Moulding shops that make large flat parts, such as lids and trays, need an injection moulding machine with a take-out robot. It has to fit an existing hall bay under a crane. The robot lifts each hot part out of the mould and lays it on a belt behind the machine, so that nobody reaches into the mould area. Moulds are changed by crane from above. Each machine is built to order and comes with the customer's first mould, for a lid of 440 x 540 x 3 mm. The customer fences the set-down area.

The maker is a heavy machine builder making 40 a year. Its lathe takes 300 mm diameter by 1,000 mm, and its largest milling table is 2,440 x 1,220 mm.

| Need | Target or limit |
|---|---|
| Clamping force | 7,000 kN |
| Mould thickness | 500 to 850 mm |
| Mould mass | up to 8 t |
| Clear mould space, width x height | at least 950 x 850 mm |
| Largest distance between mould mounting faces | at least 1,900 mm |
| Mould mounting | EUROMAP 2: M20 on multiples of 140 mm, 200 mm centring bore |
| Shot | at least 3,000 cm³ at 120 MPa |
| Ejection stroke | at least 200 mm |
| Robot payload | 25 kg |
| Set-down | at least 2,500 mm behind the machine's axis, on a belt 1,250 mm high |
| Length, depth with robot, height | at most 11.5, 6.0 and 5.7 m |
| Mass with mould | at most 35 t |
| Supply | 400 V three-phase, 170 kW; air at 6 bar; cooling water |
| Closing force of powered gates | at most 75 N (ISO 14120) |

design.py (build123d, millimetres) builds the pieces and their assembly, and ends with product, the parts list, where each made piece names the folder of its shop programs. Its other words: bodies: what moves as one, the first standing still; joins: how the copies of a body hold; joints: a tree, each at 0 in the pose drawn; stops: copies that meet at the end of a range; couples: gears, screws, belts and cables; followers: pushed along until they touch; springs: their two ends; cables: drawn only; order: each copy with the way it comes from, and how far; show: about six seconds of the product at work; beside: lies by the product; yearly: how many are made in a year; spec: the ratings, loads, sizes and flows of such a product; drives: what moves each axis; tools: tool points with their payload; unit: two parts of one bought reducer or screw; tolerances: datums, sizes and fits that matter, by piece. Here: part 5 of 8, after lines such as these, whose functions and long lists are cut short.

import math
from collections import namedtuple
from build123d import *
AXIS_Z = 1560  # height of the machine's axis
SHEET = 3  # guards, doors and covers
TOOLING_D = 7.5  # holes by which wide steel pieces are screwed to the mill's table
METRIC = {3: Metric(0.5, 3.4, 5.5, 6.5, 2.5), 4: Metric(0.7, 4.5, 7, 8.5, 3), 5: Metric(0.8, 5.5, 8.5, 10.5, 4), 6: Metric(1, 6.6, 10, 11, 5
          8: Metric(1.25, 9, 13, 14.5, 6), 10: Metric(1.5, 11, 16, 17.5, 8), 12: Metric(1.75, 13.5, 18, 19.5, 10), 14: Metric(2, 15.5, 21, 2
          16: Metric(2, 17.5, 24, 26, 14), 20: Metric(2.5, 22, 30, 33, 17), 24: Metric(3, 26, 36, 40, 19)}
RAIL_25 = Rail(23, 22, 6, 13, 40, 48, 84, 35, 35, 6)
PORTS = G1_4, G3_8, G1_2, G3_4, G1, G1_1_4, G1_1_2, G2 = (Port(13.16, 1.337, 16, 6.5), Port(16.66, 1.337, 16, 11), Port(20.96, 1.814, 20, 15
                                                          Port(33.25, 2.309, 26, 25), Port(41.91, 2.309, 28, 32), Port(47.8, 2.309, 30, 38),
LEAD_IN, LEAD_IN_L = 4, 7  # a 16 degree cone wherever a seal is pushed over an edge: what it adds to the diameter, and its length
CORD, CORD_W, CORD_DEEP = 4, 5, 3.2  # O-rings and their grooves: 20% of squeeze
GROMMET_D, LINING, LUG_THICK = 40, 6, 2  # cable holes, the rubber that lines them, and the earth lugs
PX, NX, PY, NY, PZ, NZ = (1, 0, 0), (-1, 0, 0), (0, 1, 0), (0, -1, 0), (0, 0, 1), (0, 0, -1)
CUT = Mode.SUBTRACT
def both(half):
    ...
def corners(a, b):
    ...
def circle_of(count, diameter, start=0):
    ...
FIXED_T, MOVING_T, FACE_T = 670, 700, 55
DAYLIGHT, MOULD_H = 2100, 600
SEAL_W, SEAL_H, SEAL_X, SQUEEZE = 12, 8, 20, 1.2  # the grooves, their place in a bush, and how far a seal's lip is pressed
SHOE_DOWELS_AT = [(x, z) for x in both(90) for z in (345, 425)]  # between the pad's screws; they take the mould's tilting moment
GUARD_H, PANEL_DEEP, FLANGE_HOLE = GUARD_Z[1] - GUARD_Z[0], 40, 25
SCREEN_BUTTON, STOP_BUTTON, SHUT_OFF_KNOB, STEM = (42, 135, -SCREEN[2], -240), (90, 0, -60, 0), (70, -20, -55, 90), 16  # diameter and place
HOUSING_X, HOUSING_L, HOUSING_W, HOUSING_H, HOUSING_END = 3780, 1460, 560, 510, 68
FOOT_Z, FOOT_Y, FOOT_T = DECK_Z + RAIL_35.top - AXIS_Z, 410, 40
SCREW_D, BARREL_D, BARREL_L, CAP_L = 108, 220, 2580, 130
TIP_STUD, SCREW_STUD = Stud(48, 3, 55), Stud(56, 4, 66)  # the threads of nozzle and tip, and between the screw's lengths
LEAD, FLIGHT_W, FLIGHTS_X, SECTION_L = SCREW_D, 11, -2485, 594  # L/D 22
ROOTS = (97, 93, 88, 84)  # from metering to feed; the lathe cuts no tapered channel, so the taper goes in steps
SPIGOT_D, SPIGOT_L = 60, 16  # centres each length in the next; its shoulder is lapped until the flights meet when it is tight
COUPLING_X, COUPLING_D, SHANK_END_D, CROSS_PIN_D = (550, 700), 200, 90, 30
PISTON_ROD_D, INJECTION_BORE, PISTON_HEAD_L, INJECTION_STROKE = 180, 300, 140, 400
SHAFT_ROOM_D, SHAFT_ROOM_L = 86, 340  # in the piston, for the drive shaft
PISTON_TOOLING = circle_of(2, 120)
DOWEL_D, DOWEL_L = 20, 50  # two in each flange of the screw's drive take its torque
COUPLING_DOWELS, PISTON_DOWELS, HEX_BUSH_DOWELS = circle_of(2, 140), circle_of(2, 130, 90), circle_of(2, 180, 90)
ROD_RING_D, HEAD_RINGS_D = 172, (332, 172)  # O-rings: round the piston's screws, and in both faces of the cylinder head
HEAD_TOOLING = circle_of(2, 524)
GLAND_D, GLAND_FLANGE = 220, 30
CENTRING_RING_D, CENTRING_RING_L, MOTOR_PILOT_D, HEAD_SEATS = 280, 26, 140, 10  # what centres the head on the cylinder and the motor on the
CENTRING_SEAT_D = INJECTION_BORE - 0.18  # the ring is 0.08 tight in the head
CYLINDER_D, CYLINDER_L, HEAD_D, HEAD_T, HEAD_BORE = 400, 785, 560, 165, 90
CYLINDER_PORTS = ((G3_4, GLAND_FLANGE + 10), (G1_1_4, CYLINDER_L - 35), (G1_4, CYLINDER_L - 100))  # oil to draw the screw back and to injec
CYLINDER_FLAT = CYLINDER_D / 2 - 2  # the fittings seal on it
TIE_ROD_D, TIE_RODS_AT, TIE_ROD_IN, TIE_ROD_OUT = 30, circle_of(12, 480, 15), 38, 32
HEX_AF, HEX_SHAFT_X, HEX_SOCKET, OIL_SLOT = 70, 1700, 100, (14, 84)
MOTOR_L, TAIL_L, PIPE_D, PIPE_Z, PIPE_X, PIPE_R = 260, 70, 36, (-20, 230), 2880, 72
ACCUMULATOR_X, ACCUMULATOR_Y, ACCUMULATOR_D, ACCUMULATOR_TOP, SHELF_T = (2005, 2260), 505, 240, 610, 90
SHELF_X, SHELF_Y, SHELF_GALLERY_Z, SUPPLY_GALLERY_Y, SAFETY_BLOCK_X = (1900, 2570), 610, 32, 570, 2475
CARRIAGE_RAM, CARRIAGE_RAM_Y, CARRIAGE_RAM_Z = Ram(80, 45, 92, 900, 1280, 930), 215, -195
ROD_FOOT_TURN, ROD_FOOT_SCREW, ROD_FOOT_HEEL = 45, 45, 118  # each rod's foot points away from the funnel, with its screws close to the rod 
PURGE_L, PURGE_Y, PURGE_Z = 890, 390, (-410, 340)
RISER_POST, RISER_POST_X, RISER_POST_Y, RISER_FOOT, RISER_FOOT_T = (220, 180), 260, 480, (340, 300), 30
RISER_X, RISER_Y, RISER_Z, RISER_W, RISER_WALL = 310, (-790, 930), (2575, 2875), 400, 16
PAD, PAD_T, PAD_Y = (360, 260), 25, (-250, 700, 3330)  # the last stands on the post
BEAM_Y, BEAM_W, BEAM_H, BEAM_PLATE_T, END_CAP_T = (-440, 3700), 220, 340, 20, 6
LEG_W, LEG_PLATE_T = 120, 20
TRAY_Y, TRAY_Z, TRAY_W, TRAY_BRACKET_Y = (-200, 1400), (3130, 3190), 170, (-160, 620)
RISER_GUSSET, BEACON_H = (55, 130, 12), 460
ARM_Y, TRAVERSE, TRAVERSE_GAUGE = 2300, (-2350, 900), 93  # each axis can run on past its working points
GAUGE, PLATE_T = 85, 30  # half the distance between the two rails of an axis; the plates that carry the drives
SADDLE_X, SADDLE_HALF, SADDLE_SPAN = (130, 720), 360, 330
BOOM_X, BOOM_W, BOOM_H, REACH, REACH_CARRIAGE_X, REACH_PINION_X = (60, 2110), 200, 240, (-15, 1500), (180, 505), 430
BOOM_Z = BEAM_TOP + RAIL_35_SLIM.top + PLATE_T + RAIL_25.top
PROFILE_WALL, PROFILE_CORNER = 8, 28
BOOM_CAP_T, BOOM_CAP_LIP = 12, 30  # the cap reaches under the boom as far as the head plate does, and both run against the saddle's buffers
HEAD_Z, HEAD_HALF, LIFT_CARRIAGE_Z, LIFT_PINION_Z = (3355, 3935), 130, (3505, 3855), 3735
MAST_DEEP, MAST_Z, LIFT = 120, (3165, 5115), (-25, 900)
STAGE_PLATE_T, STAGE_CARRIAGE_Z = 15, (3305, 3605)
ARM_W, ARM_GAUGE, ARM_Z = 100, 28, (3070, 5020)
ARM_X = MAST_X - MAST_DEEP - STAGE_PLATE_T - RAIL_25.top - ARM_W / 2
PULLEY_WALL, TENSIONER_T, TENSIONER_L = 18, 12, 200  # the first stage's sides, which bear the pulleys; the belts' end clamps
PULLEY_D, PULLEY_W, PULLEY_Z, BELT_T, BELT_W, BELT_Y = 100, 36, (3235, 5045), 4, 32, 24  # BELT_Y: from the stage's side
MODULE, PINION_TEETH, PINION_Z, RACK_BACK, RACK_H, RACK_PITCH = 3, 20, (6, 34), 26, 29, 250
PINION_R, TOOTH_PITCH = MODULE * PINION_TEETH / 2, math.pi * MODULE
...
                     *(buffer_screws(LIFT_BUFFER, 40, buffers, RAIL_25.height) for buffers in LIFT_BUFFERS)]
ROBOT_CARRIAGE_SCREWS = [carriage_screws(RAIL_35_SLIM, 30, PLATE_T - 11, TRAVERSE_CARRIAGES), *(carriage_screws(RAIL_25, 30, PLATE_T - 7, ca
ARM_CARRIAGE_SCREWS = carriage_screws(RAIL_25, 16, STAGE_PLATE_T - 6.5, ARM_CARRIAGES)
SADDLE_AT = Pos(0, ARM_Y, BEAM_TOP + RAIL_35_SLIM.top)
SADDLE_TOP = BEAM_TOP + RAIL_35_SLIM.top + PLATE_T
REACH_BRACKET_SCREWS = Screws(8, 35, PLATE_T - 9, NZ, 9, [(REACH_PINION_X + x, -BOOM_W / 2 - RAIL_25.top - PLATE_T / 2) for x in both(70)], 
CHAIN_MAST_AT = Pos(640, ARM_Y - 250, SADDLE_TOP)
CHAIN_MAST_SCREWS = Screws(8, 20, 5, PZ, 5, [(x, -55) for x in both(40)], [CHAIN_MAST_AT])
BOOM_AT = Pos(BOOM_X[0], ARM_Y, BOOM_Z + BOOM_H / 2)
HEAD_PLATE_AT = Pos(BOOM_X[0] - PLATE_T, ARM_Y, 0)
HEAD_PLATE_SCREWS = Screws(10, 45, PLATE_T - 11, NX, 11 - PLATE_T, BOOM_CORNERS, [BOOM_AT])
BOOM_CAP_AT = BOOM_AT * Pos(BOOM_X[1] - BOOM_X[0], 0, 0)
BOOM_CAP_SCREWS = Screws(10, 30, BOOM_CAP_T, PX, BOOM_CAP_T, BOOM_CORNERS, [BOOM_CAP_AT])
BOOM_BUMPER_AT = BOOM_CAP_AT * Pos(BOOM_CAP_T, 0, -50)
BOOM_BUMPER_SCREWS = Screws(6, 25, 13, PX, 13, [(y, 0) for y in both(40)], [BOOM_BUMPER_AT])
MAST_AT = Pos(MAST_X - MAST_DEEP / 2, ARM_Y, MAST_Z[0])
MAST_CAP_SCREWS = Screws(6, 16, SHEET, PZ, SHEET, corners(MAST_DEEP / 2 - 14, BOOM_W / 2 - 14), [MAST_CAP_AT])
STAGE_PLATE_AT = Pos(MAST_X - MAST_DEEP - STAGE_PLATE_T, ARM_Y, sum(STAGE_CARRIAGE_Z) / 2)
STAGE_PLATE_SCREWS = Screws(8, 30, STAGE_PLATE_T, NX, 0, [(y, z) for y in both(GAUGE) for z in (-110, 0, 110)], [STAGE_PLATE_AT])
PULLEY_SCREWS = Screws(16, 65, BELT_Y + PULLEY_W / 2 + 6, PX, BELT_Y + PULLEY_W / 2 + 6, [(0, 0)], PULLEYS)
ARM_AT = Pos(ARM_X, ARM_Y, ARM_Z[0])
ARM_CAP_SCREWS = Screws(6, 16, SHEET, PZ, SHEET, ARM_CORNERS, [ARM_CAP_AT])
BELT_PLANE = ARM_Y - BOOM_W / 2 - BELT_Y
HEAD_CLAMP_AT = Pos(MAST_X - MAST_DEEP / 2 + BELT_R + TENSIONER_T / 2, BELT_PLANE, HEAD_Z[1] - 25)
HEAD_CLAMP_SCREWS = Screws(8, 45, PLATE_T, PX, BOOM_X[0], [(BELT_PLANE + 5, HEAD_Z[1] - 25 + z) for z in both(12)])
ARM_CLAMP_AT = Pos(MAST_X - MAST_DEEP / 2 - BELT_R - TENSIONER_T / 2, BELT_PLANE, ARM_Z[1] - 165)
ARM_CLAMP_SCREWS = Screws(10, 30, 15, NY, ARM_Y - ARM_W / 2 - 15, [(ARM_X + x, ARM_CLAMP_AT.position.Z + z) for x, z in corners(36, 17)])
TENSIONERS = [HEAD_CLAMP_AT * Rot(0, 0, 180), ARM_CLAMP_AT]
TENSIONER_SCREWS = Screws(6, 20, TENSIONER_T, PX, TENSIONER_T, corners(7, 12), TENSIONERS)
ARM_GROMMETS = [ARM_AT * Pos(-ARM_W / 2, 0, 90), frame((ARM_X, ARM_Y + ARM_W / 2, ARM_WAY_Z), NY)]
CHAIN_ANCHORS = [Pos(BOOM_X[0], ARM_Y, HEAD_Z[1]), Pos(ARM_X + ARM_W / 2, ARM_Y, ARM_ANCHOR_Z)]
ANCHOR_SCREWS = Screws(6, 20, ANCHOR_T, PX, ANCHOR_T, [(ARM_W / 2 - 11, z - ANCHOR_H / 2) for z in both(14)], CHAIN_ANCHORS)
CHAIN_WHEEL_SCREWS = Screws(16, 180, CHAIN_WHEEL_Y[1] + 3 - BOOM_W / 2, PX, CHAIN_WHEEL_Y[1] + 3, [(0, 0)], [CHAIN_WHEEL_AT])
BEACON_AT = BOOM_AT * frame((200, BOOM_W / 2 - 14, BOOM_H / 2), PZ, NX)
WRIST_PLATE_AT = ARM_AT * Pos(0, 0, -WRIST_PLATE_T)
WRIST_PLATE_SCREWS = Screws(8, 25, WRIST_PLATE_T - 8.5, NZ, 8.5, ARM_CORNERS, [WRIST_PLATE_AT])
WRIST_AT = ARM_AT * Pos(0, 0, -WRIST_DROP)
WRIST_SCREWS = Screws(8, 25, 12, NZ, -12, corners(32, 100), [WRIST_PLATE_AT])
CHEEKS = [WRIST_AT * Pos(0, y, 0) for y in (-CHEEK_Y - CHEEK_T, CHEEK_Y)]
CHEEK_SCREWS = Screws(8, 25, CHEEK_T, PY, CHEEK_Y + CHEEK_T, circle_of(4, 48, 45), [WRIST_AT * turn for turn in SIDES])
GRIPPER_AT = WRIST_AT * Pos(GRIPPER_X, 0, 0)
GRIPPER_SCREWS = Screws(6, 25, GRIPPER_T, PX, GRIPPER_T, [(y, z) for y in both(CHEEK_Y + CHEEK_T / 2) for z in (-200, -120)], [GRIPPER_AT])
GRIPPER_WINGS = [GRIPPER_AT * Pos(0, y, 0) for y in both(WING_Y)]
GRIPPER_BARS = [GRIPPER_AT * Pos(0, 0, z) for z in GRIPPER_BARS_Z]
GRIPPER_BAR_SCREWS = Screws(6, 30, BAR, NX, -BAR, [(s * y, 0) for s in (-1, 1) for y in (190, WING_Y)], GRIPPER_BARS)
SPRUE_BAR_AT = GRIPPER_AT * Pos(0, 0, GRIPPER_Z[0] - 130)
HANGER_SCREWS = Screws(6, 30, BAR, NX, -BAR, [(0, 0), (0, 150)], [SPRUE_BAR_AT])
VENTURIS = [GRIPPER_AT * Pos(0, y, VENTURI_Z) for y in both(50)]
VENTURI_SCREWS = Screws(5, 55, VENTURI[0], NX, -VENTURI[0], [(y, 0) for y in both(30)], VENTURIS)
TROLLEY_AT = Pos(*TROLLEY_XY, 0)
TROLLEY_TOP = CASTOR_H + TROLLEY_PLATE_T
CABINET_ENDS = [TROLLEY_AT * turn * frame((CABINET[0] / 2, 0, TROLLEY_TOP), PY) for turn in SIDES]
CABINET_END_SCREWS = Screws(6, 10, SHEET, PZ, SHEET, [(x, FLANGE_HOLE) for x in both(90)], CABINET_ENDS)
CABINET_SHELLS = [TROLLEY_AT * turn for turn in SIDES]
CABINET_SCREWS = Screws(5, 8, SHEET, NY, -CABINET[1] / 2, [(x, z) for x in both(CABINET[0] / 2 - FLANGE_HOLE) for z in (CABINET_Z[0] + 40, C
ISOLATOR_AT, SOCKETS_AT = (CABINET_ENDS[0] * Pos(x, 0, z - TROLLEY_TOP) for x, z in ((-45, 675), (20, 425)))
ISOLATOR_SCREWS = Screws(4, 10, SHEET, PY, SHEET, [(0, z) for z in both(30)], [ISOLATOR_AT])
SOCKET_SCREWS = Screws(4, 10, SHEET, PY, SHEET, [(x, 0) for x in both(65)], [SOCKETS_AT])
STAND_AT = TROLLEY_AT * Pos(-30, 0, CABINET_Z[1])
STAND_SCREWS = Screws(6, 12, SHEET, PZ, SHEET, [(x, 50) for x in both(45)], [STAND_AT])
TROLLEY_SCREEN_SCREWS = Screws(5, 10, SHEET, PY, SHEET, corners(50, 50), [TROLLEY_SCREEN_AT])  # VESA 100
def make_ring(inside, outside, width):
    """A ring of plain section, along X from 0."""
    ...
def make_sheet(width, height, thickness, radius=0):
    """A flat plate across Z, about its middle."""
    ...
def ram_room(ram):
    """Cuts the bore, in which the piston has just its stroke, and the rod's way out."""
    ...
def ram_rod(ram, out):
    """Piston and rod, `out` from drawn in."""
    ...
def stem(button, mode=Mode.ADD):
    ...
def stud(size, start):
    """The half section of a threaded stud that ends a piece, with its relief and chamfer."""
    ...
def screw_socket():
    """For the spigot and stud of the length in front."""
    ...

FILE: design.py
def flight():
    """One turn of the flight, a helix along X."""
    low, high = min(ROOTS) / 2 - 3, SCREW_D / 2 + 1
    with BuildPart() as turn:
        with BuildLine():
            path = Helix(LEAD, LEAD, low, direction=PX, lefthand=True)  # left-hand, so that the drive tightens right-hand studs
        start = path @ 0
        with BuildSketch(Plane(origin=(0, 0, 0), x_dir=PX, z_dir=Vector(PX).cross(start).normalized())):
            with Locations((0, (low + high) / 2)):
                Rectangle(FLIGHT_W, high - low)
        sweep(path=path, is_frenet=True)
    return turn.part


def make_screw_section(k):
    spigot = SPIGOT_D - 0.04
    with BuildPart() as section:
        rod("X", ROOTS[k], (-2 * LEAD, SECTION_L + 2 * LEAD))
        with Locations(*((n * LEAD, 0, 0) for n in range(-1, math.ceil(SECTION_L / LEAD)))):
            add(flight())
        rod("X", SCREW_D - 0.2, (0, SECTION_L), mode=Mode.INTERSECT)
        turned([(SECTION_L - 1, 0), (SECTION_L - 1, spigot), (SECTION_L + SPIGOT_L - 1, spigot), (SECTION_L + SPIGOT_L, spigot - 2), *stud(SCREW_STUD, SECTION_L + SPIGOT_L)])
        if k:
            screw_socket()
        else:
            bore("X", TIP_STUD.d, (0, TIP_STUD.length + 5 * TIP_STUD.pitch))
    return section.part


def make_screw_shank():
    length = COUPLING_X[1] - SHANK_X
    with BuildPart() as shank:
        turned([(0, 0), (0, SCREW_D - 0.4), (length - COUPLING_L - 1, SCREW_D - 0.4), (length - COUPLING_L - 1, SHANK_END_D - 0.06), (length - 2, SHANK_END_D - 0.06), (length, SHANK_END_D - 4), (length, 0)])
        screw_socket()
        bore("Y", CROSS_PIN_D, both(SCREW_D), [(length - COUPLING_L / 2, 0)])
    return shank.part


def dowel_holes(spots, face, way):
    drilled("X", DOWEL_D, (face, face + way * (DOWEL_L / 2 + 3)), spots)


def make_coupling():
    with BuildPart() as coupling:
        turned([(0, SHANK_END_D + 2), (0, COUPLING_D - 6), (3, COUPLING_D), (COUPLING_L, COUPLING_D), (COUPLING_L, SHANK_END_D), (1, SHANK_END_D)])
        bore("Y", CROSS_PIN_D, both(COUPLING_D), [(COUPLING_L / 2, 0)])
        drill(COUPLING_AT, COUPLING_SCREWS)
        dowel_holes(COUPLING_DOWELS, COUPLING_L, -1)
    return coupling.part


def make_piston_rod():
    length = PISTON_L - PISTON_HEAD_L
    with BuildPart() as piston:
        turned([(0, 0), (0, PISTON_ROD_D - LEAD_IN), (LEAD_IN_L, PISTON_ROD_D), (length, PISTON_ROD_D), (length, 0)])
        drilled("X", SHAFT_ROOM_D, (length, PISTON_L - SHAFT_ROOM_L))
        tap(PISTON_AT, COUPLING_SCREWS, PISTON_HEAD_SCREWS)
        dowel_holes(COUPLING_DOWELS, 0, 1)
        dowel_holes(PISTON_DOWELS, length, -1)
    return piston.part


def make_injection_piston():
    groove = (PISTON_HEAD_L - SEAL_W) / 2
    with BuildPart() as piston:
        add(make_ring(SHAFT_ROOM_D, INJECTION_BORE - 0.2, PISTON_HEAD_L))
        turned(oblong((groove, groove + SEAL_W), (INJECTION_BORE - 2 * SEAL_H, INJECTION_BORE)), CUT)
        turned(oblong((0, 20), (INJECTION_BORE - 20, INJECTION_BORE)), CUT)  # lets the oil in when it rests on the gland
        face_groove(ROD_RING_D, 0)
        dowel_holes(PISTON_DOWELS, 0, 1)
        dowel_holes(HEX_BUSH_DOWELS, PISTON_HEAD_L, -1)
        drill(PISTON_HEAD_AT, PISTON_HEAD_SCREWS, sink=20)
        tap(PISTON_HEAD_AT, HEX_BUSH_SCREWS)
        bore("X", TOOLING_D, (0, PISTON_HEAD_L), PISTON_TOOLING)
    return piston.part


def make_gland():
    inside = PISTON_ROD_D + 0.2
    with BuildPart() as gland:
        turned([(-GLAND_FLANGE, inside + 2), (-GLAND_FLANGE, INJECTION_BORE - 0.1), (0, INJECTION_BORE - 0.1), (0, GLAND_D + 0.08), (HOUSING_END - 2, GLAND_D + 0.08),
                (HOUSING_END, GLAND_D - 2), (HOUSING_END, inside), (1 - GLAND_FLANGE, inside)])
        bore("X", PISTON_ROD_D + 2 * SEAL_H, (SEAL_X, SEAL_X + SEAL_W))
        ring_groove(INJECTION_BORE - 2 * CORD_DEEP, -(GLAND_FLANGE + CORD_W) / 2)
    return gland.part


def hexagon(flats, span, mode=Mode.ADD):
    prism("X", circle_of(6, flats / math.cos(math.pi / 6)), span, mode)


def make_hex_bush():
    with BuildPart() as bush:
        turned([(0, 0), (0, 220), (30, 220), (30, 130), (HEX_BUSH_L, 130), (HEX_BUSH_L, 0)])
        hexagon(HEX_AF + 0.2, (0, HEX_BUSH_L), CUT)
        block((0, HEX_BUSH_L), both(OIL_SLOT[0] / 2), both(OIL_SLOT[1] / 2), CUT)  # vents the oil that the shaft displaces
        drill(HEX_BUSH_AT, HEX_BUSH_SCREWS)
        bore("X", DOWEL_D, (0, 30), HEX_BUSH_DOWELS)
    return bush.part


def make_hex_shaft():
    with BuildPart() as shaft:
        hexagon(HEX_AF, (0, MOTOR_X + HEX_SOCKET - HEX_SHAFT_X))
        tap(HEX_SHAFT_AT, HEX_SHAFT_SCREWS)
    return shaft.part


def injection_bore():
    # Both mouths are countersunk for the seals, at 45 degrees
    return [(0, INJECTION_BORE + 2 * LEAD_IN), (LEAD_IN, INJECTION_BORE), (CYLINDER_L - LEAD_IN, INJECTION_BORE), (CYLINDER_L, INJECTION_BORE + 2 * LEAD_IN)]


def make_injection_cylinder():
    with BuildPart() as cylinder:
        turned([*injection_bore(), (CYLINDER_L, CYLINDER_D), (0, CYLINDER_D)])
        block((0, CYLINDER_L), (CYLINDER_FLAT, CYLINDER_D), both(CYLINDER_D), CUT)
        for size, x in CYLINDER_PORTS:
            port("Y", size, (CYLINDER_FLAT, 0), [(x, 0)], through=True)
    return cylinder.part


def make_centring_ring():
    outside = INJECTION_BORE - 0.1
    with BuildPart() as ring:
        turned([(0, CENTRING_RING_D), (0, outside - 2), (1, outside), (CENTRING_RING_L - 1, outside), (CENTRING_RING_L, outside - 2), (CENTRING_RING_L, CENTRING_RING_D)])
    return ring.part


def make_cylinder_head():
    with BuildPart() as head:
        add(make_ring(HEAD_BORE, HEAD_D, HEAD_T))
        bore("X", TIE_ROD_D + 3, (0, HEAD_T), TIE_RODS_AT)
        face_groove(HEAD_RINGS_D[0], 0)
        face_groove(HEAD_RINGS_D[1], HEAD_T, -1)
        turned(oblong((0, HEAD_SEATS), (CENTRING_RING_D - 4, CENTRING_SEAT_D)), CUT)
        bore("X", MOTOR_PILOT_D, (HEAD_T - HEAD_SEATS, HEAD_T))
        bore("X", TOOLING_D, (0, HEAD_T), HEAD_TOOLING)
        tap(HEAD_AT, MOTOR_SCREWS)
    return head.part


def make_tie_rod():
    with BuildPart() as tie:
        rod("X", TIE_ROD_D, (0, TIE_ROD_L))
    return tie.part


def make_head_foot():
    with BuildPart() as foot:
        prism("X", [(-140, FOOT_Z), (-140, -100), (-292, -100, 10), (-292, FOOT_Z + FOOT_T - 2), (-FOOT_Y, FOOT_Z + FOOT_T - 2), (-FOOT_Y, FOOT_Z)], both(75))
        bore("X", HEAD_D, both(75))
        drill(HEAD_FEET[0], SLIDE_FOOT_SCREWS)
    return foot.part


def make_accumulator_shelf():
    """Oil from the pump passes along one gallery to the injection valve. The bottles stand on another, which only the safety block joins to it."""
    galleries = (ACCUMULATOR_Y, SUPPLY_GALLERY_Y)
    with BuildPart() as shelf:
        prism("Z", oblong(SHELF_X, (FOOT_Y, SHELF_Y), 10), (0, SHELF_T))
        bore("Z", 60, (SHELF_T - 55, SHELF_T), [(x, ACCUMULATOR_Y) for x in ACCUMULATOR_X])
        drilled("Z", 25, (SHELF_T, SHELF_GALLERY_Z + 2), [(SAFETY_BLOCK_X, y) for y in galleries])
        for x in SHELF_X:
            port("X", G1_1_4, (x, sum(SHELF_X) / 2), [(y, SHELF_GALLERY_Z) for y in galleries], through=True)
        tap(SHELF_AT, SAFETY_BLOCK_SCREWS)
    return shelf.part


def make_accumulator():
    top = ACCUMULATOR_TOP - FOOT_Z - SHELF_T
    with BuildPart() as bottle:
        turned([(-30, 40), (-30, 60), (0, 60), (0, 100), (60, 100), (60, ACCUMULATOR_D, 65), (top, ACCUMULATOR_D, 65), (top, 105), (top + 12, 105), (top + 12, 70), (top + 50, 70, 8), (top + 50, 0),
                (top - 15, 0), (top - 15, ACCUMULATOR_D - 30, 55), (75, ACCUMULATOR_D - 30, 55), (75, 40)])
    return bottle.part


def make_safety_block():
    with BuildPart() as valve:
        block(both(80), both(88), (0, 25))
        block(both(80), both(55), (0, 170))
        bore("Z", 25, (0, 15), [(0, 0), (0, SUPPLY_GALLERY_Y - ACCUMULATOR_Y)])
        drill(SAFETY_BLOCK_AT, SAFETY_BLOCK_SCREWS)
        stem(SHUT_OFF_KNOB, CUT)
    return valve.part


def make_motor_case():
    with BuildPart() as case:
        turned([(2 - HEAD_SEATS, 122), (2 - HEAD_SEATS, MOTOR_PILOT_D - 0.06), (0, MOTOR_PILOT_D - 0.06), (0, 400), (40, 400), (40, 310), (MOTOR_L, 310, 25), (MOTOR_L, 122)])
        block((60, 215), both(110), (100, 310))  # injection valve
        block((85, 190), both(70), (310, 345))
        rod("Y", 176, (-185, -100), [(152, -10)])  # distributor cover
        rod("Y", 22, (-197, -185), [(152 + x, z - 10) for x, z in circle_of(8, 140)])
        bore("X", 122, (0, MOTOR_L))
        bore("X", PIPE_D, (185, 215), [(0, PIPE_Z[1])])
        drill(MOTOR_AT, MOTOR_SCREWS)
        tap(MOTOR_AT, TAIL_SCREWS)
    return case.part


def make_motor_rotor():
    with BuildPart() as rotor:
        rod("X", 121.9, (1, MOTOR_L - 1))
        hexagon(HEX_AF + 0.1, (0, HEX_SOCKET), CUT)
        drill(MOTOR_AT, HEX_SHAFT_SCREWS, sink=25)
    return rotor.part


def make_tail_valve():
    with BuildPart() as valve:
        block((MOTOR_L, MOTOR_L + TAIL_L), both(100), (-100, 80))
        rod("X", 50, (MOTOR_L + TAIL_L, MOTOR_L + TAIL_L + 80), [(0, 45)])  # speed sensor
        bore("X", PIPE_D, (MOTOR_L + TAIL_L - 30, MOTOR_L + TAIL_L), [(0, PIPE_Z[0])])
        drill(MOTOR_AT, TAIL_SCREWS)
    return valve.part


def pipe_ends():
    return (185, PIPE_Z[1]), (MOTOR_L + TAIL_L - 30, PIPE_Z[0])


def make_pipe():
    (x0, z0), (x1, z1) = pipe_ends()
    out = PIPE_X - MOTOR_X
    with BuildPart() as pipe:
        with BuildLine():
            FilletPolyline((x0, 0, z0), (out, 0, z0), (out, 0, z1), (x1, 0, z1), radius=PIPE_R)
        with BuildSketch(Plane.YZ.offset(x0)):
            with Locations((0, z0)):
                Circle(PIPE_D / 2)
                Circle(PIPE_D / 2 - 4, mode=CUT)
        sweep()
    return pipe.part

def make_terminal_box():
    with BuildPart() as box:
        block(both(55), both(170), (0, 10))
        block(both(45), both(60), (0, 60))
        block((45, 360), both(85), (60, 140))
        block((-45, 45), both(85), (55, 62))
        block((0, 60), both(85), (55, 70))
        drill(TERMINAL_BOX_AT, TERMINAL_BOX_SCREWS)
    return box.part


def make_terminal_plug():
    with BuildPart() as plug:
        prism("X", oblong(both(80), (70, 145), 10), (-110, 45))
    return plug.part


def make_carriage_cylinder():
    with BuildPart() as cylinder:
        rod("X", CARRIAGE_RAM.outside, (0, CARRIAGE_RAM.body))
        prism("X", oblong(both(55), both(55), 10), (0, 25))
        ram_room(CARRIAGE_RAM)
        drill(CARRIAGE_CYLINDERS[0], CARRIAGE_RAM_SCREWS)
    return cylinder.part


def make_carriage_rod():
    tip = HOUSING_X - FIXED_T
    with BuildPart() as piston:
        ram_rod(CARRIAGE_RAM, CARRIAGE_RAM.stroke)
        prism("X", oblong((-35, ROD_FOOT_HEEL), both(70), 20), (tip - CARRIAGE_TIP_SCREWS.grip, tip))
        drill(CARRIAGE_RODS[0], CARRIAGE_TIP_SCREWS)
    return piston.part


def make_purge_side():
    with BuildPart() as side:
        tray(PURGE_L, PURGE_H, PANEL_DEEP)
        prism("Y", oblong(both(PURGE_L / 2 - 85), (85, PURGE_H - 85), 15), (0, SHEET), CUT)
        drill(PURGE_SIDES[0], PURGE_SCREWS)
        tap(PURGE_SIDES[0], PURGE_PANE_SCREWS, PURGE_END_SCREWS, GUARD_SWITCH_SCREWS)
        for z in ((0, SHEET), (PURGE_H - SHEET, PURGE_H)):
            bore("Z", 6, z, [(x, FLANGE_HOLE) for x in both(350)])
    return side.part


def make_purge_end():
    low, high = PURGE_Z
    with BuildPart() as end:
        prism("X", [(-PURGE_Y, low), (-320, low), (-320, high - 70, 20), (320, high - 70, 20), (320, low), (PURGE_Y, low), (PURGE_Y, high), (-PURGE_Y, high)], (0, SHEET))
        drill(PURGE_END_AT, PURGE_END_SCREWS)
    return end.part


def make_purge_top():
    with BuildPart() as top:
        add(make_sheet(PURGE_L, 2 * PURGE_Y, SHEET, 5))
        drill(PURGE_TOP_AT, PURGE_TOP_SCREWS)
    return top.part


# ---- Robot: riser and beam

def make_riser_foot():
    with BuildPart() as foot:
        add(make_sheet(*RISER_FOOT, RISER_FOOT_T, 15))
        bore("Z", 60, (0, RISER_FOOT_T))
        drill(RISER_FEET[0], RISER_SCREWS)
    return foot.part


def make_riser_gusset():
    length, height, thickness = RISER_GUSSET
    with BuildPart() as rib:
        prism("Y", [(0, 0), (length, 0), (length, 15), (12, height), (0, height)], both(thickness / 2))
    return rib.part


def make_riser():
    with BuildPart() as riser:
        tube("X", RISER_W, RISER_Z[1] - RISER_Z[0], RISER_WALL, (0, RISER_Y[1] - RISER_Y[0]))
        tap(RISER_AT, PAD_SCREWS)
    return riser.part


def make_pad():
    with BuildPart() as pad:
        add(make_sheet(*PAD, PAD_T, 15))
        drill(PADS[0], PAD_SCREWS)
    return pad.part


def make_leg_cap():
    with BuildPart() as cap:
        add(make_sheet(*PAD, LEG_PLATE_T, 15))
        tap(LEG_CAP_AT, PAD_SCREWS)
    return cap.part


def make_leg_foot():
    with BuildPart() as foot:
        add(make_sheet(350, 350, LEG_PLATE_T, 20))
        bore("Z", 22, (0, LEG_PLATE_T), corners(135, 135) + [(0, 0)])  # floor anchors and vent
    return foot.part


def make_traverse_beam():
    with BuildPart() as beam:
        tube("X", BEAM_W, BEAM_H, 10, (0, BEAM_Y[1] - BEAM_Y[0]))
        tap(BEAM_AT, TRAY_SCREWS, AIR_DUCT_SCREWS, BEAM_SOCKET_SCREWS, AIR_UNIT_SCREWS)
    return beam.part


def make_beam_plate():
    with BuildPart() as plate:
        block(both(BEAM_W / 2), BEAM_Y, (0, BEAM_PLATE_T))
        tap_through(BEAM_PLATE_AT, BEAM_PLATE_T, ROBOT_RAIL_SCREWS[0], ROBOT_STOP_SCREWS[0], RACK_SCREWS[0])
    return plate.part


def make_beam_cap():
    with BuildPart() as cap:
        add(make_sheet(BEAM_W, BEAM_H, END_CAP_T, 20))
        tap(BEAM_CAPS[0], BUMPER_SCREWS)
    return cap.part


def make_bumper():
    with BuildPart() as bumper:
        prism("Y", oblong(both(BEAM_W / 2), both(110), 10), (-10, 0))
        drill(BUMPER_AT, BUMPER_SCREWS)
    return bumper.part


def make_channel(span, heights, width, bolts):
    """A tray on the beam's side; its back stands higher, for the screws."""
    low, high = heights
    with BuildPart() as channel:
        folded("Y", [(0, high + 40), (0, low), (width, low), (width, high)], span)
        drill(TRAY_AT, bolts)
    return channel.part


def make_tray_bracket():
    with BuildPart() as bracket:
        prism("Y", [(0, 0), (0, -110), (15, -110), (TRAY_W - 10, -15), (TRAY_W - 10, 0)], (0, SHEET))
    return bracket.part


def make_beam_socket():
    with BuildPart() as socket:
        prism("X", oblong(both(60), both(55), 8), (0, 6))
        turned([(0, 0), (0, 85), (55, 85), (55, 98), (75, 98, 8), (75, 0)])
        drill(BEAM_SOCKET_AT, BEAM_SOCKET_SCREWS)
    return socket.part


def make_air_unit():
    with BuildPart() as unit:
        block(both(30), both(140), (-6, 0))
        block(both(30), both(110), (-70, 0))
        rod("Z", 45, (-130, 0), [(0, y) for y in both(55)])  # filter bowl and regulator knob
        drill(AIR_UNIT_AT, AIR_UNIT_SCREWS)
    return unit.part


# ---- Robot: the drive that all three axes share

def make_gear_rack(k):
    """Gaps lie half a pitch from the end; 0.1 of backlash."""
    teeth, slope = RACK_TEETH[k], math.tan(math.radians(20))
    wide, narrow = TOOTH_PITCH / 4 + 0.05 + MODULE * slope, TOOTH_PITCH / 4 + 0.05 - 1.25 * MODULE * slope
    gaps = [((n + 0.5) * TOOTH_PITCH + x, y) for n in range(teeth) for x, y in ((-wide, MODULE), (-narrow, -1.25 * MODULE), (narrow, -1.25 * MODULE), (wide, MODULE))]
    with BuildPart() as rack:
        prism("Z", [(0, -RACK_BACK), (0, MODULE), *gaps, (teeth * TOOTH_PITCH, MODULE), (teeth * TOOTH_PITCH, -RACK_BACK)], (-RACK_RISE[k], RACK_H))
        drill(GEAR_RACKS[k], RACK_SCREWS[k])
    return rack.part


def make_pinion():
    base, root, tip = PINION_R * math.cos(math.radians(20)), PINION_R - 1.25 * MODULE, PINION_R + MODULE
    involute = lambda r: math.tan(a := math.acos(min(base / r, 1))) - a
    half = lambda r: (TOOTH_PITCH / 2 - 0.1) / 2 / PINION_R + involute(PINION_R) - involute(r)
    radii = [base + (tip - base) * k / 5 for k in range(6)]
    with BuildPart() as pinion:
        with BuildSketch(Plane.XY.offset(PINION_Z[0])):
            with BuildLine():
                for n in range(PINION_TEETH):
                    middle, step = 2 * math.pi * n / PINION_TEETH, 2 * math.pi / PINION_TEETH
                    at = lambda r, a: (r * math.cos(middle + a), r * math.sin(middle + a))
                    for s in (-1, 1):
                        Line(at(root, s * half(base)), at(base, s * half(base)))
                        Spline(*(at(r, s * half(r)) for r in radii))
                    ThreePointArc(at(tip, -half(tip)), at(tip, 0), at(tip, half(tip)))
                    ThreePointArc(at(root, half(base)), at(root, step / 2), at(root, step - half(base)))
            make_face()
        extrude(amount=PINION_Z[1] - PINION_Z[0])
        bore("Z", DRIVE_SHAFT_D, PINION_Z)
        block(both(4), (0, DRIVE_SHAFT_D / 2 + 3.3), PINION_Z, CUT)  # DIN 6885 keyway
    return pinion.part


def make_drive_key():
    with BuildPart() as key:
        prism("Y", oblong(both(3.99), both(11), 3.9), (0, 7))
    return key.part


def square_flange(z):
    prism("Z", oblong(both(SERVO_W / 2), both(SERVO_W / 2), 6), z)


def make_gearbox_case():
    with BuildPart() as case:
        rod("Z", 98, (0, GEARBOX_L))
        rod("Z", PILOT_D - 0.04, (-8, 0))
        square_flange((0, 10))
        square_flange((GEARBOX_L - 16, GEARBOX_L))
        bore("Z", 35, (-8, 40))  # output bearings and seal
        bore("Z", 80, (40, 85))  # ring gear
        bore("Z", 30, (85, GEARBOX_L))
        drill(GEARBOXES[0], GEARBOX_SCREWS)
        tap(GEARBOXES[0], SERVO_SCREWS)
    return case.part


def make_gearbox_output():
    with BuildPart() as output:
        rod("Z", DRIVE_SHAFT_D + 0.04, (PINION_Z[0] - GEARBOX_Z, 0))
        rod("Z", 34.96, (PINION_Z[1] - GEARBOX_Z, 42))
        rod("Z", 78, (40.1, 84.9))  # planet carrier
        bore("Z", 14, (55, 85))
        with Locations(GEARBOXES[0].inverse() * DRIVE_KEYS[0]):
            add(make_drive_key(), mode=CUT)
    return output.part


def make_gearbox_sun():
    with BuildPart() as sun:
        rod("Z", 13.9, (56, 86))
        rod("Z", 29.9, (85.1, GEARBOX_L - 1))
        bore("Z", 19, (GEARBOX_L - 30, GEARBOX_L))
    return sun.part


def make_servo_case(brake=0):
    length = SERVO_L + brake
    with BuildPart() as case:
        square_flange((0, 10))
        prism("Z", circle_of(8, SERVO_W / math.cos(math.pi / 8) - 3, 22.5), (0, length - 35))
        rod("Z", 88, (0, length))  # absolute encoder
        for x in both(20):  # power and encoder plugs
            rod("Y", 26, (0, SERVO_W / 2 + 30), [(x, length - 55)])
        bore("Z", 20, (0, length - 10))
        bore("Z", 56, (25, length - 60))
        drill(SERVOS[0], SERVO_SCREWS)
    return case.part


def make_servo_rotor():
    with BuildPart() as rotor:
        rod("Z", 19.02, (-29, 0))
        rod("Z", 19.96, (-0.5, SERVO_L - 12))
        rod("Z", 55, (25.1, SERVO_L - 60.1))
    return rotor.part


# ---- Robot: saddle, boom and telescopic arm

def drive_seat(at, k):
    with Locations(at.inverse() * GEARBOXES[k]):
        Cylinder(PILOT_D / 2, 2 * PLATE_T, mode=CUT)
    tap(at, GEARBOX_SCREWS)


def make_saddle():
    with BuildPart() as saddle:
        prism("Z", oblong(SADDLE_X, both(SADDLE_HALF), 20), (0, PLATE_T))
        drive_seat(SADDLE_AT, 0)
        drill(SADDLE_AT, ROBOT_CARRIAGE_SCREWS[0], sink=11)
        drill(SADDLE_AT, ROBOT_CARRIAGE_SCREWS[1], sink=7)
        drill(SADDLE_AT, REACH_BRACKET_SCREWS, sink=9)
        tap(SADDLE_AT, CHAIN_MAST_SCREWS, ROBOT_STOP_SCREWS[1])
    return saddle.part


def make_reach_bracket():
    below = BOOM_Z + 35 - SADDLE_TOP
    with BuildPart() as bracket:
        prism("Z", [(-90, below), (-90, 20), (-60, -62, 10), (60, -62, 10), (90, 20), (90, below)], (RAIL_25.top, GEARBOX_Z))
        drive_seat(REACH_DRIVE, 1)
        tap(REACH_DRIVE, REACH_BRACKET_SCREWS)
    return bracket.part


def make_chain_mast():
    with BuildPart() as mast:
        folded("X", [(-90, 0), (0, 0), (0, 540), (330, 540)], both(70), 5)
        drill(CHAIN_MAST_AT, CHAIN_MAST_SCREWS)
    return mast.part


def profile_void(u, v, corner, side):
    """The inside of an extruded arm: the corners stay full, for the screws of rails and end plates."""
    a, b = u / 2 - PROFILE_WALL, v / 2 - side
    quarter = [(a, b - corner), (a - corner, b)]
    return quarter + [(-x, y) for x, y in quarter[::-1]] + [(-x, -y) for x, y in quarter] + [(x, -y) for x, y in quarter[::-1]]


def extrusion(axis, u, v, length, corner=PROFILE_CORNER, side=PROFILE_WALL):
    prism(axis, oblong(both(u / 2), both(v / 2), 2), (0, length))
    prism(axis, profile_void(u, v, corner, side), (0, length), CUT)


def make_boom():
    with BuildPart() as boom:
        extrusion("X", BOOM_W, BOOM_H, BOOM_X[1] - BOOM_X[0])
        bore("Z", 12, (BOOM_H / 2 - 20, BOOM_H / 2), [tuple(BEACON_AT.position - BOOM_AT.position)[:2]])
        tap(BOOM_AT, ROBOT_RAIL_SCREWS[1], RACK_SCREWS[1], HEAD_PLATE_SCREWS, BOOM_CAP_SCREWS)
    return boom.part


def make_beacon():
    with BuildPart() as beacon:
        turned([(-12, 0), (-12, 12), (0, 12), (0, 22), (BEACON_H - 90, 22), (BEACON_H - 90, 60), (BEACON_H, 60, 15), (BEACON_H, 0)])
    return beacon.part


def make_boom_cap():
    with BuildPart() as cap:
        prism("X", oblong(both(BOOM_W / 2), (-BOOM_H / 2 - BOOM_CAP_LIP, BOOM_H / 2), 3), (0, BOOM_CAP_T))
        drill(BOOM_CAP_AT, BOOM_CAP_SCREWS)
        tap(BOOM_CAP_AT, BOOM_BUMPER_SCREWS)
    return cap.part


def make_boom_bumper():
    with BuildPart() as bumper:
        prism("X", oblong(both(72), both(70), 10), (0, 45))
        drill(BOOM_BUMPER_AT, BOOM_BUMPER_SCREWS, sink=32)
    return bumper.part


def make_head_plate():
    with BuildPart() as plate:
        prism("X", oblong(both(HEAD_HALF), HEAD_Z, 8), (0, PLATE_T))
        drive_seat(HEAD_PLATE_AT, 2)
        drill(HEAD_PLATE_AT, ROBOT_CARRIAGE_SCREWS[2], sink=7)
        drill(HEAD_PLATE_AT, HEAD_PLATE_SCREWS, sink=11)
        drill(HEAD_PLATE_AT, HEAD_CLAMP_SCREWS)
        tap(HEAD_PLATE_AT, ANCHOR_SCREWS)
    return plate.part


def make_first_stage():
    with BuildPart() as mast:
        extrusion("Z", MAST_DEEP, BOOM_W, MAST_Z[1] - MAST_Z[0], 18, PULLEY_WALL)
        tap(MAST_AT, ROBOT_RAIL_SCREWS[2], ROBOT_STOP_SCREWS[2], RACK_SCREWS[2], MAST_CAP_SCREWS, STAGE_PLATE_SCREWS, PULLEY_SCREWS, CHAIN_WHEEL_SCREWS)
    return mast.part


def make_arm_cap(u, v, at, screws):
    with BuildPart() as cap:
        add(make_sheet(u, v, SHEET, 3))
        drill(at, screws)
    return cap.part


def make_stage_plate():
    with BuildPart() as plate:
        prism("X", oblong(both(BOOM_W / 2), both(195), 8), (0, STAGE_PLATE_T))
        drill(STAGE_PLATE_AT, ARM_CARRIAGE_SCREWS, sink=6.5)
        drill(STAGE_PLATE_AT, STAGE_PLATE_SCREWS)
    return plate.part


def make_second_stage():
    with BuildPart() as arm:
        extrusion("Z", ARM_W, ARM_W, ARM_Z[1] - ARM_Z[0], 20)
        bore("Y", GROMMET_D, (0, ARM_W / 2), [(0, ARM_WAY_Z - ARM_Z[0])])  # air and signals in from the chain, and out to the wrist
        bore("X", GROMMET_D, (-ARM_W / 2, 0), [(0, ARM_GROMMETS[0].position.Z - ARM_Z[0])])
        tap(ARM_AT, ROBOT_RAIL_SCREWS[3], ROBOT_STOP_SCREWS[3], ARM_CAP_SCREWS, ARM_CLAMP_SCREWS, WRIST_PLATE_SCREWS, ANCHOR_SCREWS)
    return arm.part


def make_pulley_hub():
    near, far = BELT_Y - PULLEY_W / 2, BELT_Y + PULLEY_W / 2
    with BuildPart() as hub:
        turned([(0, METRIC[16].hole), (0, 48), (near - 0.1, 48), (near - 0.1, 39.96), (far + 0.1, 39.96), (far + 0.1, 48), (far + 6, 48), (far + 6, METRIC[16].hole)])
    return hub.part


def make_pulley():
    with BuildPart() as pulley:
        turned(oblong((BELT_Y - PULLEY_W / 2, BELT_Y + PULLEY_W / 2), (40, PULLEY_D)))
    return pulley.part


def make_chain_wheel_hub():
    (near, far), hole = CHAIN_WHEEL_Y, METRIC[16].hole
    with BuildPart() as hub:
        turned([(BOOM_W / 2, hole), (BOOM_W / 2, 48), (near - 0.1, 48), (near - 0.1, 39.96), (far + 0.1, 39.96), (far + 0.1, 48), (far + 3, 48), (far + 3, hole)])
    return hub.part


def make_chain_wheel():
    near, far = CHAIN_WHEEL_Y
    with BuildPart() as wheel:
        turned(oblong(CHAIN_WHEEL_Y, (40, CHAIN_WHEEL_D)))
        for span in ((near, (near + far) / 2 - 4), ((near + far) / 2 + 4, far)):
            turned(oblong(span, (60, CHAIN_WHEEL_D - 14)), CUT)
    return wheel.part


def make_chain_anchor():
    with BuildPart() as anchor:  # the chain's end links and their screws are left off
        block((0, ANCHOR_T), ANCHOR_Y, (-ANCHOR_H, 0))
        drill(CHAIN_ANCHORS[0], ANCHOR_SCREWS)
    return anchor.part


def make_head_clamp():
    with BuildPart() as clamp:
        block((0, BOOM_X[0] - PLATE_T - HEAD_CLAMP_AT.position.X), (-BELT_W / 2, 14), both(22))
        tap(HEAD_CLAMP_AT, HEAD_CLAMP_SCREWS, TENSIONER_SCREWS)
    return clamp.part


def make_arm_clamp():
    left, face = ARM_X - 48 - ARM_CLAMP_AT.position.X, ARM_Y - ARM_W / 2 - BELT_PLANE
    with BuildPart() as clamp:
        prism("Z", [(left, face), (left, face - 15), (-54, face - 15, 7), (-45, -BELT_W / 2, 7), (0, -BELT_W / 2), (0, BELT_W / 2), (-30, BELT_W / 2, 7), (-30, face)], both(28))
        drill(ARM_CLAMP_AT, ARM_CLAMP_SCREWS)
        tap(ARM_CLAMP_AT, TENSIONER_SCREWS)
    return clamp.part


def make_tensioner():
    with BuildPart() as tensioner:
        prism("X", oblong(both(BELT_W / 2), both(TENSIONER_L / 2), 3), (0, TENSIONER_T))
        drill(TENSIONERS[1], TENSIONER_SCREWS)
    return tensioner.part


# ---- Robot: wrist and gripper, from the wrist's axis

def make_wrist_plate():
    with BuildPart() as plate:
        add(make_sheet(ARM_W, 230, WRIST_PLATE_T, 10))
        drill(WRIST_PLATE_AT, WRIST_PLATE_SCREWS, sink=8.5)
        tap(WRIST_PLATE_AT, WRIST_SCREWS)
    return plate.part


def make_wrist_case():
    top = WRIST_DROP - WRIST_PLATE_T
    with BuildPart() as case:
        prism("Y", [(-WRIST_HALF, -WRIST_HALF, 30), (WRIST_HALF, -WRIST_HALF, 30), (WRIST_HALF, top), (-WRIST_HALF, top)], both(CHEEK_Y - 12))
        block(both(45), both(112), (top - 12, top))
        bore("Y", 45, both(CHEEK_Y))
        drill(WRIST_AT, WRIST_SCREWS)
    return case.part


def make_wrist_shaft():
    with BuildPart() as shaft:
        rod("Y", 44.94, both(CHEEK_Y))
        for s in (-1, 1):
            rod("Y", 72, (s * (CHEEK_Y - 11.9), s * CHEEK_Y))
        for y in (CHEEK_Y, 11.9 - CHEEK_Y):
            bore("Y", 8, (y - 11.9, y), circle_of(4, 48, 45))
    return shaft.part


def make_cheek():
    with BuildPart() as cheek:
        prism("Y", [(-40, 40, 38), (-40, -110, 30), (GRIPPER_X - 40, -220), (GRIPPER_X, -220), (GRIPPER_X, -100), (40, -70, 15), (40, 40, 38)], (0, CHEEK_T))
        drill(CHEEKS[1], CHEEK_SCREWS)
        tap(CHEEKS[1], GRIPPER_SCREWS)
    return cheek.part


def make_gripper_plate():
    with BuildPart() as plate:
        prism("X", oblong(both(GRIPPER_W / 2), GRIPPER_Z, 15), (0, GRIPPER_T))
        bore("X", LID_CUP.stem, (0, GRIPPER_T), LID_CUP.spots)
        drill(GRIPPER_AT, GRIPPER_SCREWS)
        tap(GRIPPER_AT, GRIPPER_BAR_SCREWS, HANGER_SCREWS, VENTURI_SCREWS)
    return plate.part


def make_gripper_wing():
    with BuildPart() as wing:
        prism("X", oblong(both(WING_W / 2), GRIPPER_Z, 15), (0, GRIPPER_T))
        prism("X", oblong(both(15), (-420, -290), 14), (0, GRIPPER_T), CUT)
        bore("X", WING_CUP.stem, (0, GRIPPER_T), [(0, z) for _, z in WING_CUP.spots[:2]])
        tap(GRIPPER_WINGS[0], GRIPPER_BAR_SCREWS)
    return wing.part


def make_gripper_bar():
    with BuildPart() as bar:
        block((-BAR, 0), both(WING_Y + 25), both(BAR / 2))
        drill(GRIPPER_BARS[0], GRIPPER_BAR_SCREWS)
    return bar.part


def make_hanger():
    with BuildPart() as hanger:
        block((-BAR, 0), both(BAR / 2), (-15, 165))
        drill(SPRUE_BAR_AT, HANGER_SCREWS)
    return hanger.part


def make_sprue_bar():
    with BuildPart() as bar:
        prism("X", oblong(both(200), both(20), 8), (0, GRIPPER_T))
        tap(SPRUE_BAR_AT, HANGER_SCREWS)
    return bar.part


def make_venturi():
    with BuildPart() as venturi:
        prism("X", oblong(both(VENTURI[1] / 2), both(VENTURI[2] / 2), 5), (-VENTURI[0], 0))
        drill(VENTURIS[0], VENTURI_SCREWS)
    return venturi.part


def make_cup_stem(cup):
    with BuildPart() as stem:
        turned([(GRIPPER_T, 0), (GRIPPER_T, cup.stem), (0, cup.stem), (0, cup.stem + 12), (-70, cup.stem + 12), (-70, cup.stem + 4), (30 - CUP_REACH, cup.stem + 4), (30 - CUP_REACH, 0)])
    return stem.part


def make_cup(size):
    section = [(30, 0), (30, 26), (22, size.d - 6), (14, size.d - 24), (0, size.d), (0, size.d - 6), (16, size.d - 34), (22, size.d - 34), (24, 0)]
    with BuildPart() as cup:
        turned([(x - CUP_REACH, d) for x, d in section])
    return cup.part


# ---- Trolley

def make_trolley_plate():
    (x0, y0), _, (x1, y1), _ = CASTORS_AT
    with BuildPart() as plate:
        prism("Z", oblong((x0 - 35, x1 + 40), (y0 - 40, y1 + 35), 35), (CASTOR_H, TROLLEY_TOP))
        prism("Z", oblong((x0 - 100, -190), (y0 + 45, y1 - 45), 30), (CASTOR_H, TROLLEY_TOP), CUT)
        bore("Z", 12, (CASTOR_H, TROLLEY_TOP), CASTORS_AT)
        tap_through(TROLLEY_AT, TROLLEY_PLATE_T, CABINET_END_SCREWS, EARTH_SCREWS)
    return plate.part


def make_castor():
    with BuildPart() as castor:
        rod("Z", 12, (CASTOR_H - 5, TROLLEY_TOP))
        rod("Z", 52, (CASTOR_H - 22, CASTOR_H))
        prism("Y", [(-24, CASTOR_H - 20), (24, CASTOR_H - 20), (42, 30, 8), (12, 22, 8)], both(20))
        block((-30, 60), both(16), (0, 90), CUT)
        rod("Y", 84, both(14), [(25, 42)])
        rod("Y", 12, both(22), [(25, 42)])
    return castor.part


def make_cabinet_end(front):
    with BuildPart() as end:
        tray(CABINET[1] - 2 * SHEET, CABINET_Z[1] - SHEET - TROLLEY_TOP, PANEL_DEEP)
        drill(CABINET_ENDS[0], CABINET_END_SCREWS)
        tap(CABINET_ENDS[0], CABINET_SCREWS)
        if front:
            drill(CABINET_ENDS[0], ISOLATOR_SCREWS, SOCKET_SCREWS)
            bore("Y", 25, (0, SHEET), [(-45, 675 - TROLLEY_TOP), (20, 425 - TROLLEY_TOP)])  # their wires
        else:
            bore("Y", GROMMET_D, (0, SHEET), [(y, z - TROLLEY_TOP) for y, z in TROLLEY_WAYS])
    return end.part


def make_cabinet_shell():
    """One side and half of the top."""
    half = CABINET[1] / 2
    with BuildPart() as shell:
        folded("X", [(-0.5, CABINET_Z[1]), (-half, CABINET_Z[1]), (-half, CABINET_Z[0])], both(CABINET[0] / 2 - 1))
        drill(TROLLEY_AT, CABINET_SCREWS)
        tap(CABINET_SHELLS[1], STAND_SCREWS)
    return shell.part


def make_isolator():
    with BuildPart() as switch:
        prism("Y", oblong(both(42), both(48), 8), (-18, 0))
        block(both(9), (-45, -18), both(36))
        tap(ISOLATOR_AT, ISOLATOR_SCREWS)
    return switch.part


def make_sockets():
    with BuildPart() as sockets:
        prism("Y", oblong(both(95), both(65), 6), (-25, 0))
        for z in both(30):
            prism("Y", oblong(both(70), (z - 20, z + 20), 6), (-25, -15), CUT)
        tap(SOCKETS_AT, SOCKET_SCREWS)
    return sockets.part

def make_screen_stand():
    rise, tilt = SCREEN_RISE + 15, math.radians(SCREEN_TILT)
    with BuildPart() as stand:
        folded("X", [(rise * math.sin(tilt), 60 + rise * math.cos(tilt)), (0, 60), (0, 0), (85, 0)], both(70))
        drill(STAND_AT, STAND_SCREWS, TROLLEY_SCREEN_SCREWS)
    return stand.part


WHITE, GREY, DARK, SLATE = "#e6e6e8 paint", "#a4a5aa paint", "#45474c paint", "#35495a paint"
BLUE, BLACK, RED, SCREEN_BLUE = "#0a6fd0 paint", "#141416 paint", "#c0281e plastic", "#2f86b8 plastic"
HOSE, ORANGE, LEAD_GREY, EARTH, AIR_TUBE = "black rubber", "#d9671c plastic", "#55575c plastic", "#8fb02a plastic", "#2f86b8 plastic"


def cap_screw(d, length):
    if (d, length) == (COVER_SCREWS.d, COVER_SCREWS.length):  # painted with the clamp covers
        return {"bought": f"ISO4762 M{d}x{length}", "finish": WHITE}
    if d <= 20:
        return {"bought": f"ISO4762 M{d}x{length}"}
    return {"bought": f"socket cap screw M{d} x {length}, class 12.9", "finish": "blackened steel", "material": "steel", "threads": [thread(d, (0, 0, 0), (0, 0, -length), True)]}


# ==== The robot's three drives

AXES = ("traverse", "reach", "lift")
MOTORS = [("Servo-1", "Servo rotor-1"), ("Servo-2", "Servo rotor-2"), ("Brake servo-1", "Brake servo rotor-1")]
CARRIERS, ROLLING = ("saddle", "saddle", "boom"), (-1, 1, -1)  # the body that bears each drive, and the way its pinion turns
MM_PER_DEGREE = math.radians(PINION_R)
GEARS = [[f"{name}{part}-{n}" for part in ("", " output", " sun")] for name, n in (("Gearbox", 1), ("Gearbox", 2), ("Lift gearbox", 1))]
RATIOS, EFFICIENCY, GEARBOX_PEAK = (7, 7, 10), 0.95, 140
SERVO_TORQUE, SERVO_RPM = 11, 4500
VACUUM_PARTS = [*(name for part in ("Cup stem", "Suction cup", "Wing cup stem", "Wing cup") for name in copies(part, 4)), *copies("Vacuum generator", 2)]
TOOL_POINT = (GRIPPER_AT * Pos(-CUP_REACH, 0, sum(GRIPPER_Z) / 2)).position
PICK_REACH, PICK_LIFT = TOOL_POINT.X + DAYLIGHT - MOULD_H / 2, (TOOL_POINT.Z - AXIS_Z) / 2  # the cups on the lid in the open mould


def drive_parts(k):
    return [GEARS[k][0], MOTORS[k][0], *heads(GEARBOX_SCREWS, SERVO_SCREWS, k=k)]


def rack_drive(k):
    newtons = lambda torque: round(torque * 1000 / PINION_R, -1)
    return {"joint": AXES[k], "by": list(MOTORS[k]), "rated": newtons(SERVO_TORQUE * RATIOS[k] * EFFICIENCY), "peak": newtons(GEARBOX_PEAK),
            "speed": round(6 * SERVO_RPM / RATIOS[k] * MM_PER_DEGREE, -1), "brake": AXES[k] == "lift"}


def drive_steps(k):
    out, n = Plane(DRIVES[k]).z_dir, k + 1
    gearbox = [put(GEARS[k]), put([f"Drive key-{n}"], Plane(DRIVES[k]).y_dir, 20), put([f"Pinion-{n}"], -out, 40)]
    return [*group(f"{AXES[k]} gearbox", gearbox, out, 90), *driven(GEARBOX_SCREWS, k=k), put(MOTORS[k], out, 50), *driven(SERVO_SCREWS, k=k)]


def rail_stops(k):
    """The buffers of a robot axis; the first and third stand at the start of its travel."""
    return (copies("Traverse buffer", 4), copies("Reach buffer", 2), copies("Lift buffer", 4), copies("Lift buffer", 4, 5))[k]


# ==== Order of assembly

INWARD = [(0, 50, 0)]  # out of a folded tray


def shoe_dowels(k):
    return copies("Dowel", len(SHOE_DOWELS_AT), len(DOWELS) + k * len(SHOE_DOWELS_AT) + 1)


def bed_steps():
    return [put(["Bed beam-1", "Bed beam-2"]), put(["Cross beam-1", "Cross beam-2", "Valve beam-1", "Platen girder-1", "Platen girder-2", "Guide seat-1", "Guide seat-2"], PZ, 700), put(["Platen seat-1", *copies("Rail shoulder", 2)], PZ, 100), put(["Link beam-1", "Link beam-2"], PX, 100), put(["Link flange-1", "Link flange-2"], PX, 100),
            put([*copies("Outrigger", 10)], NZ, 50), put([*copies("Track post", 8)], PZ, 400), put(["Gate track-1", "Gate track-2"], PZ, 150), put([*copies("Guard post", 4)], PZ, 150), put([*copies("Bed mount", 10), *copies("Guard foot", 12)], NZ, 50),
            put(["Platen rail-1", "Platen rail-2"], PZ, 100), *driven(GUIDE_SCREWS), put(["Platen carriage-2", "Platen carriage-4"], PX, 2000), put(["Platen carriage-1", "Platen carriage-3"], NX, 400),
            put(["Gate rail-1", "Gate rail-2"], PZ, 60), *driven(GATE_RAIL_SCREWS), put(["Gate carriage-1", "Gate carriage-3"], NX, 1650), put(["Gate carriage-2", "Gate carriage-4"], PX, 160),
            put(copies("Rail stop", 4), PZ, 60), *driven(GATE_STOP_SCREWS)]


def fixed_platen_steps():
    steps = [put(["Fixed platen-1"]), put(copies("Bar bush", 4), NX, 80)]
    for n in range(1, 5):
        steps += group(f"bush {n}", [put([f"Bar bush-{n + 4}"]), put([f"Bush seal-{n}"], in_place="opened")], PX, 260)
    steps.append(put([*copies("Bar seal", 8)], in_place="opened"))
    for n in range(1, 5):
        steps += group(f"bar {n}", [put([f"Tie bar-{n}"]), put([f"Bar magnet-{n}"], PX, 20), *driven(MAGNET_SCREWS, k=n - 1)], NX, 640)
        steps += group(f"piston {n}", [put([f"Clamp piston-{n}"]), put([f"Clamp piston seal-{n}", f"Piston bore seal-{n}"], in_place="opened")], PX, 350)
    steps += [put(copies("Collar half", 8)[k::2], path=[[0, y, 0], [250, 0, 0]]) for k, y in enumerate((45, -45))] + [put(copies("Collar cup", 4), PX, 250), *driven(CUP_SCREWS)]
    for n in range(1, 5):
        steps += group(f"cover {n}", [put([f"Clamp cover-{n}"]), put([f"Cover O-ring-{n}"], NX, 20)], PX, 80)
    return steps + [put(["Body bracket-1", "Body bracket-2"], PX, 80), *driven(COVER_SCREWS, BODY_BRACKET_SCREWS), put(copies("Bar transducer", 4), PX, 190),
                    put(["Transducer hood-1"], PX, 150), *driven(HOOD_SCREWS)]


def moving_platen_steps():
    ejector = [put(["Ejector plate-1"]), put([*copies("Ejector bush", 4)], NX, 70), put(["Ejector cylinder-1", "Ejector cylinder-2", "Ejector piston-1", "Ejector piston-2"], NX, 30),
               *driven(EJECTOR_TIP_SCREWS), put([*copies("Ejector guide", 4)], NX, 700), put(["Ejector yoke-1"], NX, 30), *driven(GUIDE_ROD_SCREWS, EJECTOR_RAM_SCREWS)]
    steps = [put(["Moving platen-1"]), *group("ejector", ejector, NX, 700), *driven(YOKE_SCREWS), put(["Knock-out rod-1"], PX, 400), put([*copies("Lock frame", 4)], NX, 150), put([*copies("Lock half", 8)], NX, 150)]
    for first, way in ((1, PY), (2, NY)):
        steps.append(put([f"Lock {part}-{n}" for n in range(first, 9, 2) for part in ("cylinder", "rod")], way, 70))
    return steps + [*driven(LOCK_RAM_SCREWS), put([*copies("Lock lid", 4), "Rod bracket-1", "Rod bracket-2"], NX, 80), *driven(LOCK_SCREWS, ROD_BRACKET_SCREWS),
                    put(["Guide shoe-1"], NY, 200), put(["Guide shoe-2"], PY, 200), *driven(SHOE_SCREWS), put(shoe_dowels(0), NY, 100), put(shoe_dowels(1), PY, 100),
                    *group("lock hood", [put(["Lock hood-1"]), put(["Lock cheek-1", "Lock cheek-2"], NZ, 200)], PZ, 200), *driven(LOCK_HOOD_SCREWS)]


def mould_steps():
    sprue = [put(["Sprue bush-1"]), put(["Sprue heater-1", "Gate tip-1"], NX, 300)]
    fixed = [put(["Sprue block-1"]), put([*copies("Leader pin", 4)], NX, 220), put(["Sprue plate-1"], PX, 50), *driven(MOULD_BLOCK_SCREWS[0]), *group("hot sprue", sprue, PX, 330), *driven(SPRUE_SCREWS),
             put(["Mould socket-1"], NY, 30), *driven(MOULD_SOCKET_SCREWS)]
    pins = [put(["Pin plate-1"]), put(copies("Ejector pin", 4), NX, 240), put(["Push plate-1"], NX, 30), put(copies("Stroke stop", 4), PX, 50), put(copies("Return spring", 4), PX, 220)]
    moving = [put(["Cavity block-1"]), put(["Mould spacer-1"], NX, 50), *group("ejector set", pins, NX, 250), put(["Ejector side plate-1"], NX, 50), put(copies("Mould dowel", 2), NX, 200),
              *driven(MOULD_BLOCK_SCREWS[1]), put(["Locating ring-1"], NX, 30), *driven(LOCATING_RING_SCREWS)]
    return [*group("fixed mould half", fixed, path=[[-50, 0, 0], [0, 0, 1400]]), *group("moving mould half", moving, path=[[50, 0, 0], [0, 0, 1400]]), *driven(*MOULD_SCREWS, aside=[(300, 0, 0)])]


def clamp_valve_steps():
    travel = [put(["Travel manifold-1"]), put(["Shut-off valve-1"], NY, 30), put(["Travel valve-1"], PZ, 30), *driven(TRAVEL_VALVE_SCREWS, aside=[(0, 0, 120)])]
    bars = [put(["Bar manifold-1"]), put(["Clamp check valve-1"], PY, 30), put(copies("Clamp valve", 4), PZ, 30), *driven(BAR_VALVE_SCREWS, aside=[(0, 0, 60)])]
    return [*group("travel manifold", travel, PZ, 100), *group("bar manifold", bars, PZ, 100), *driven(*MANIFOLD_SCREWS[2:])]
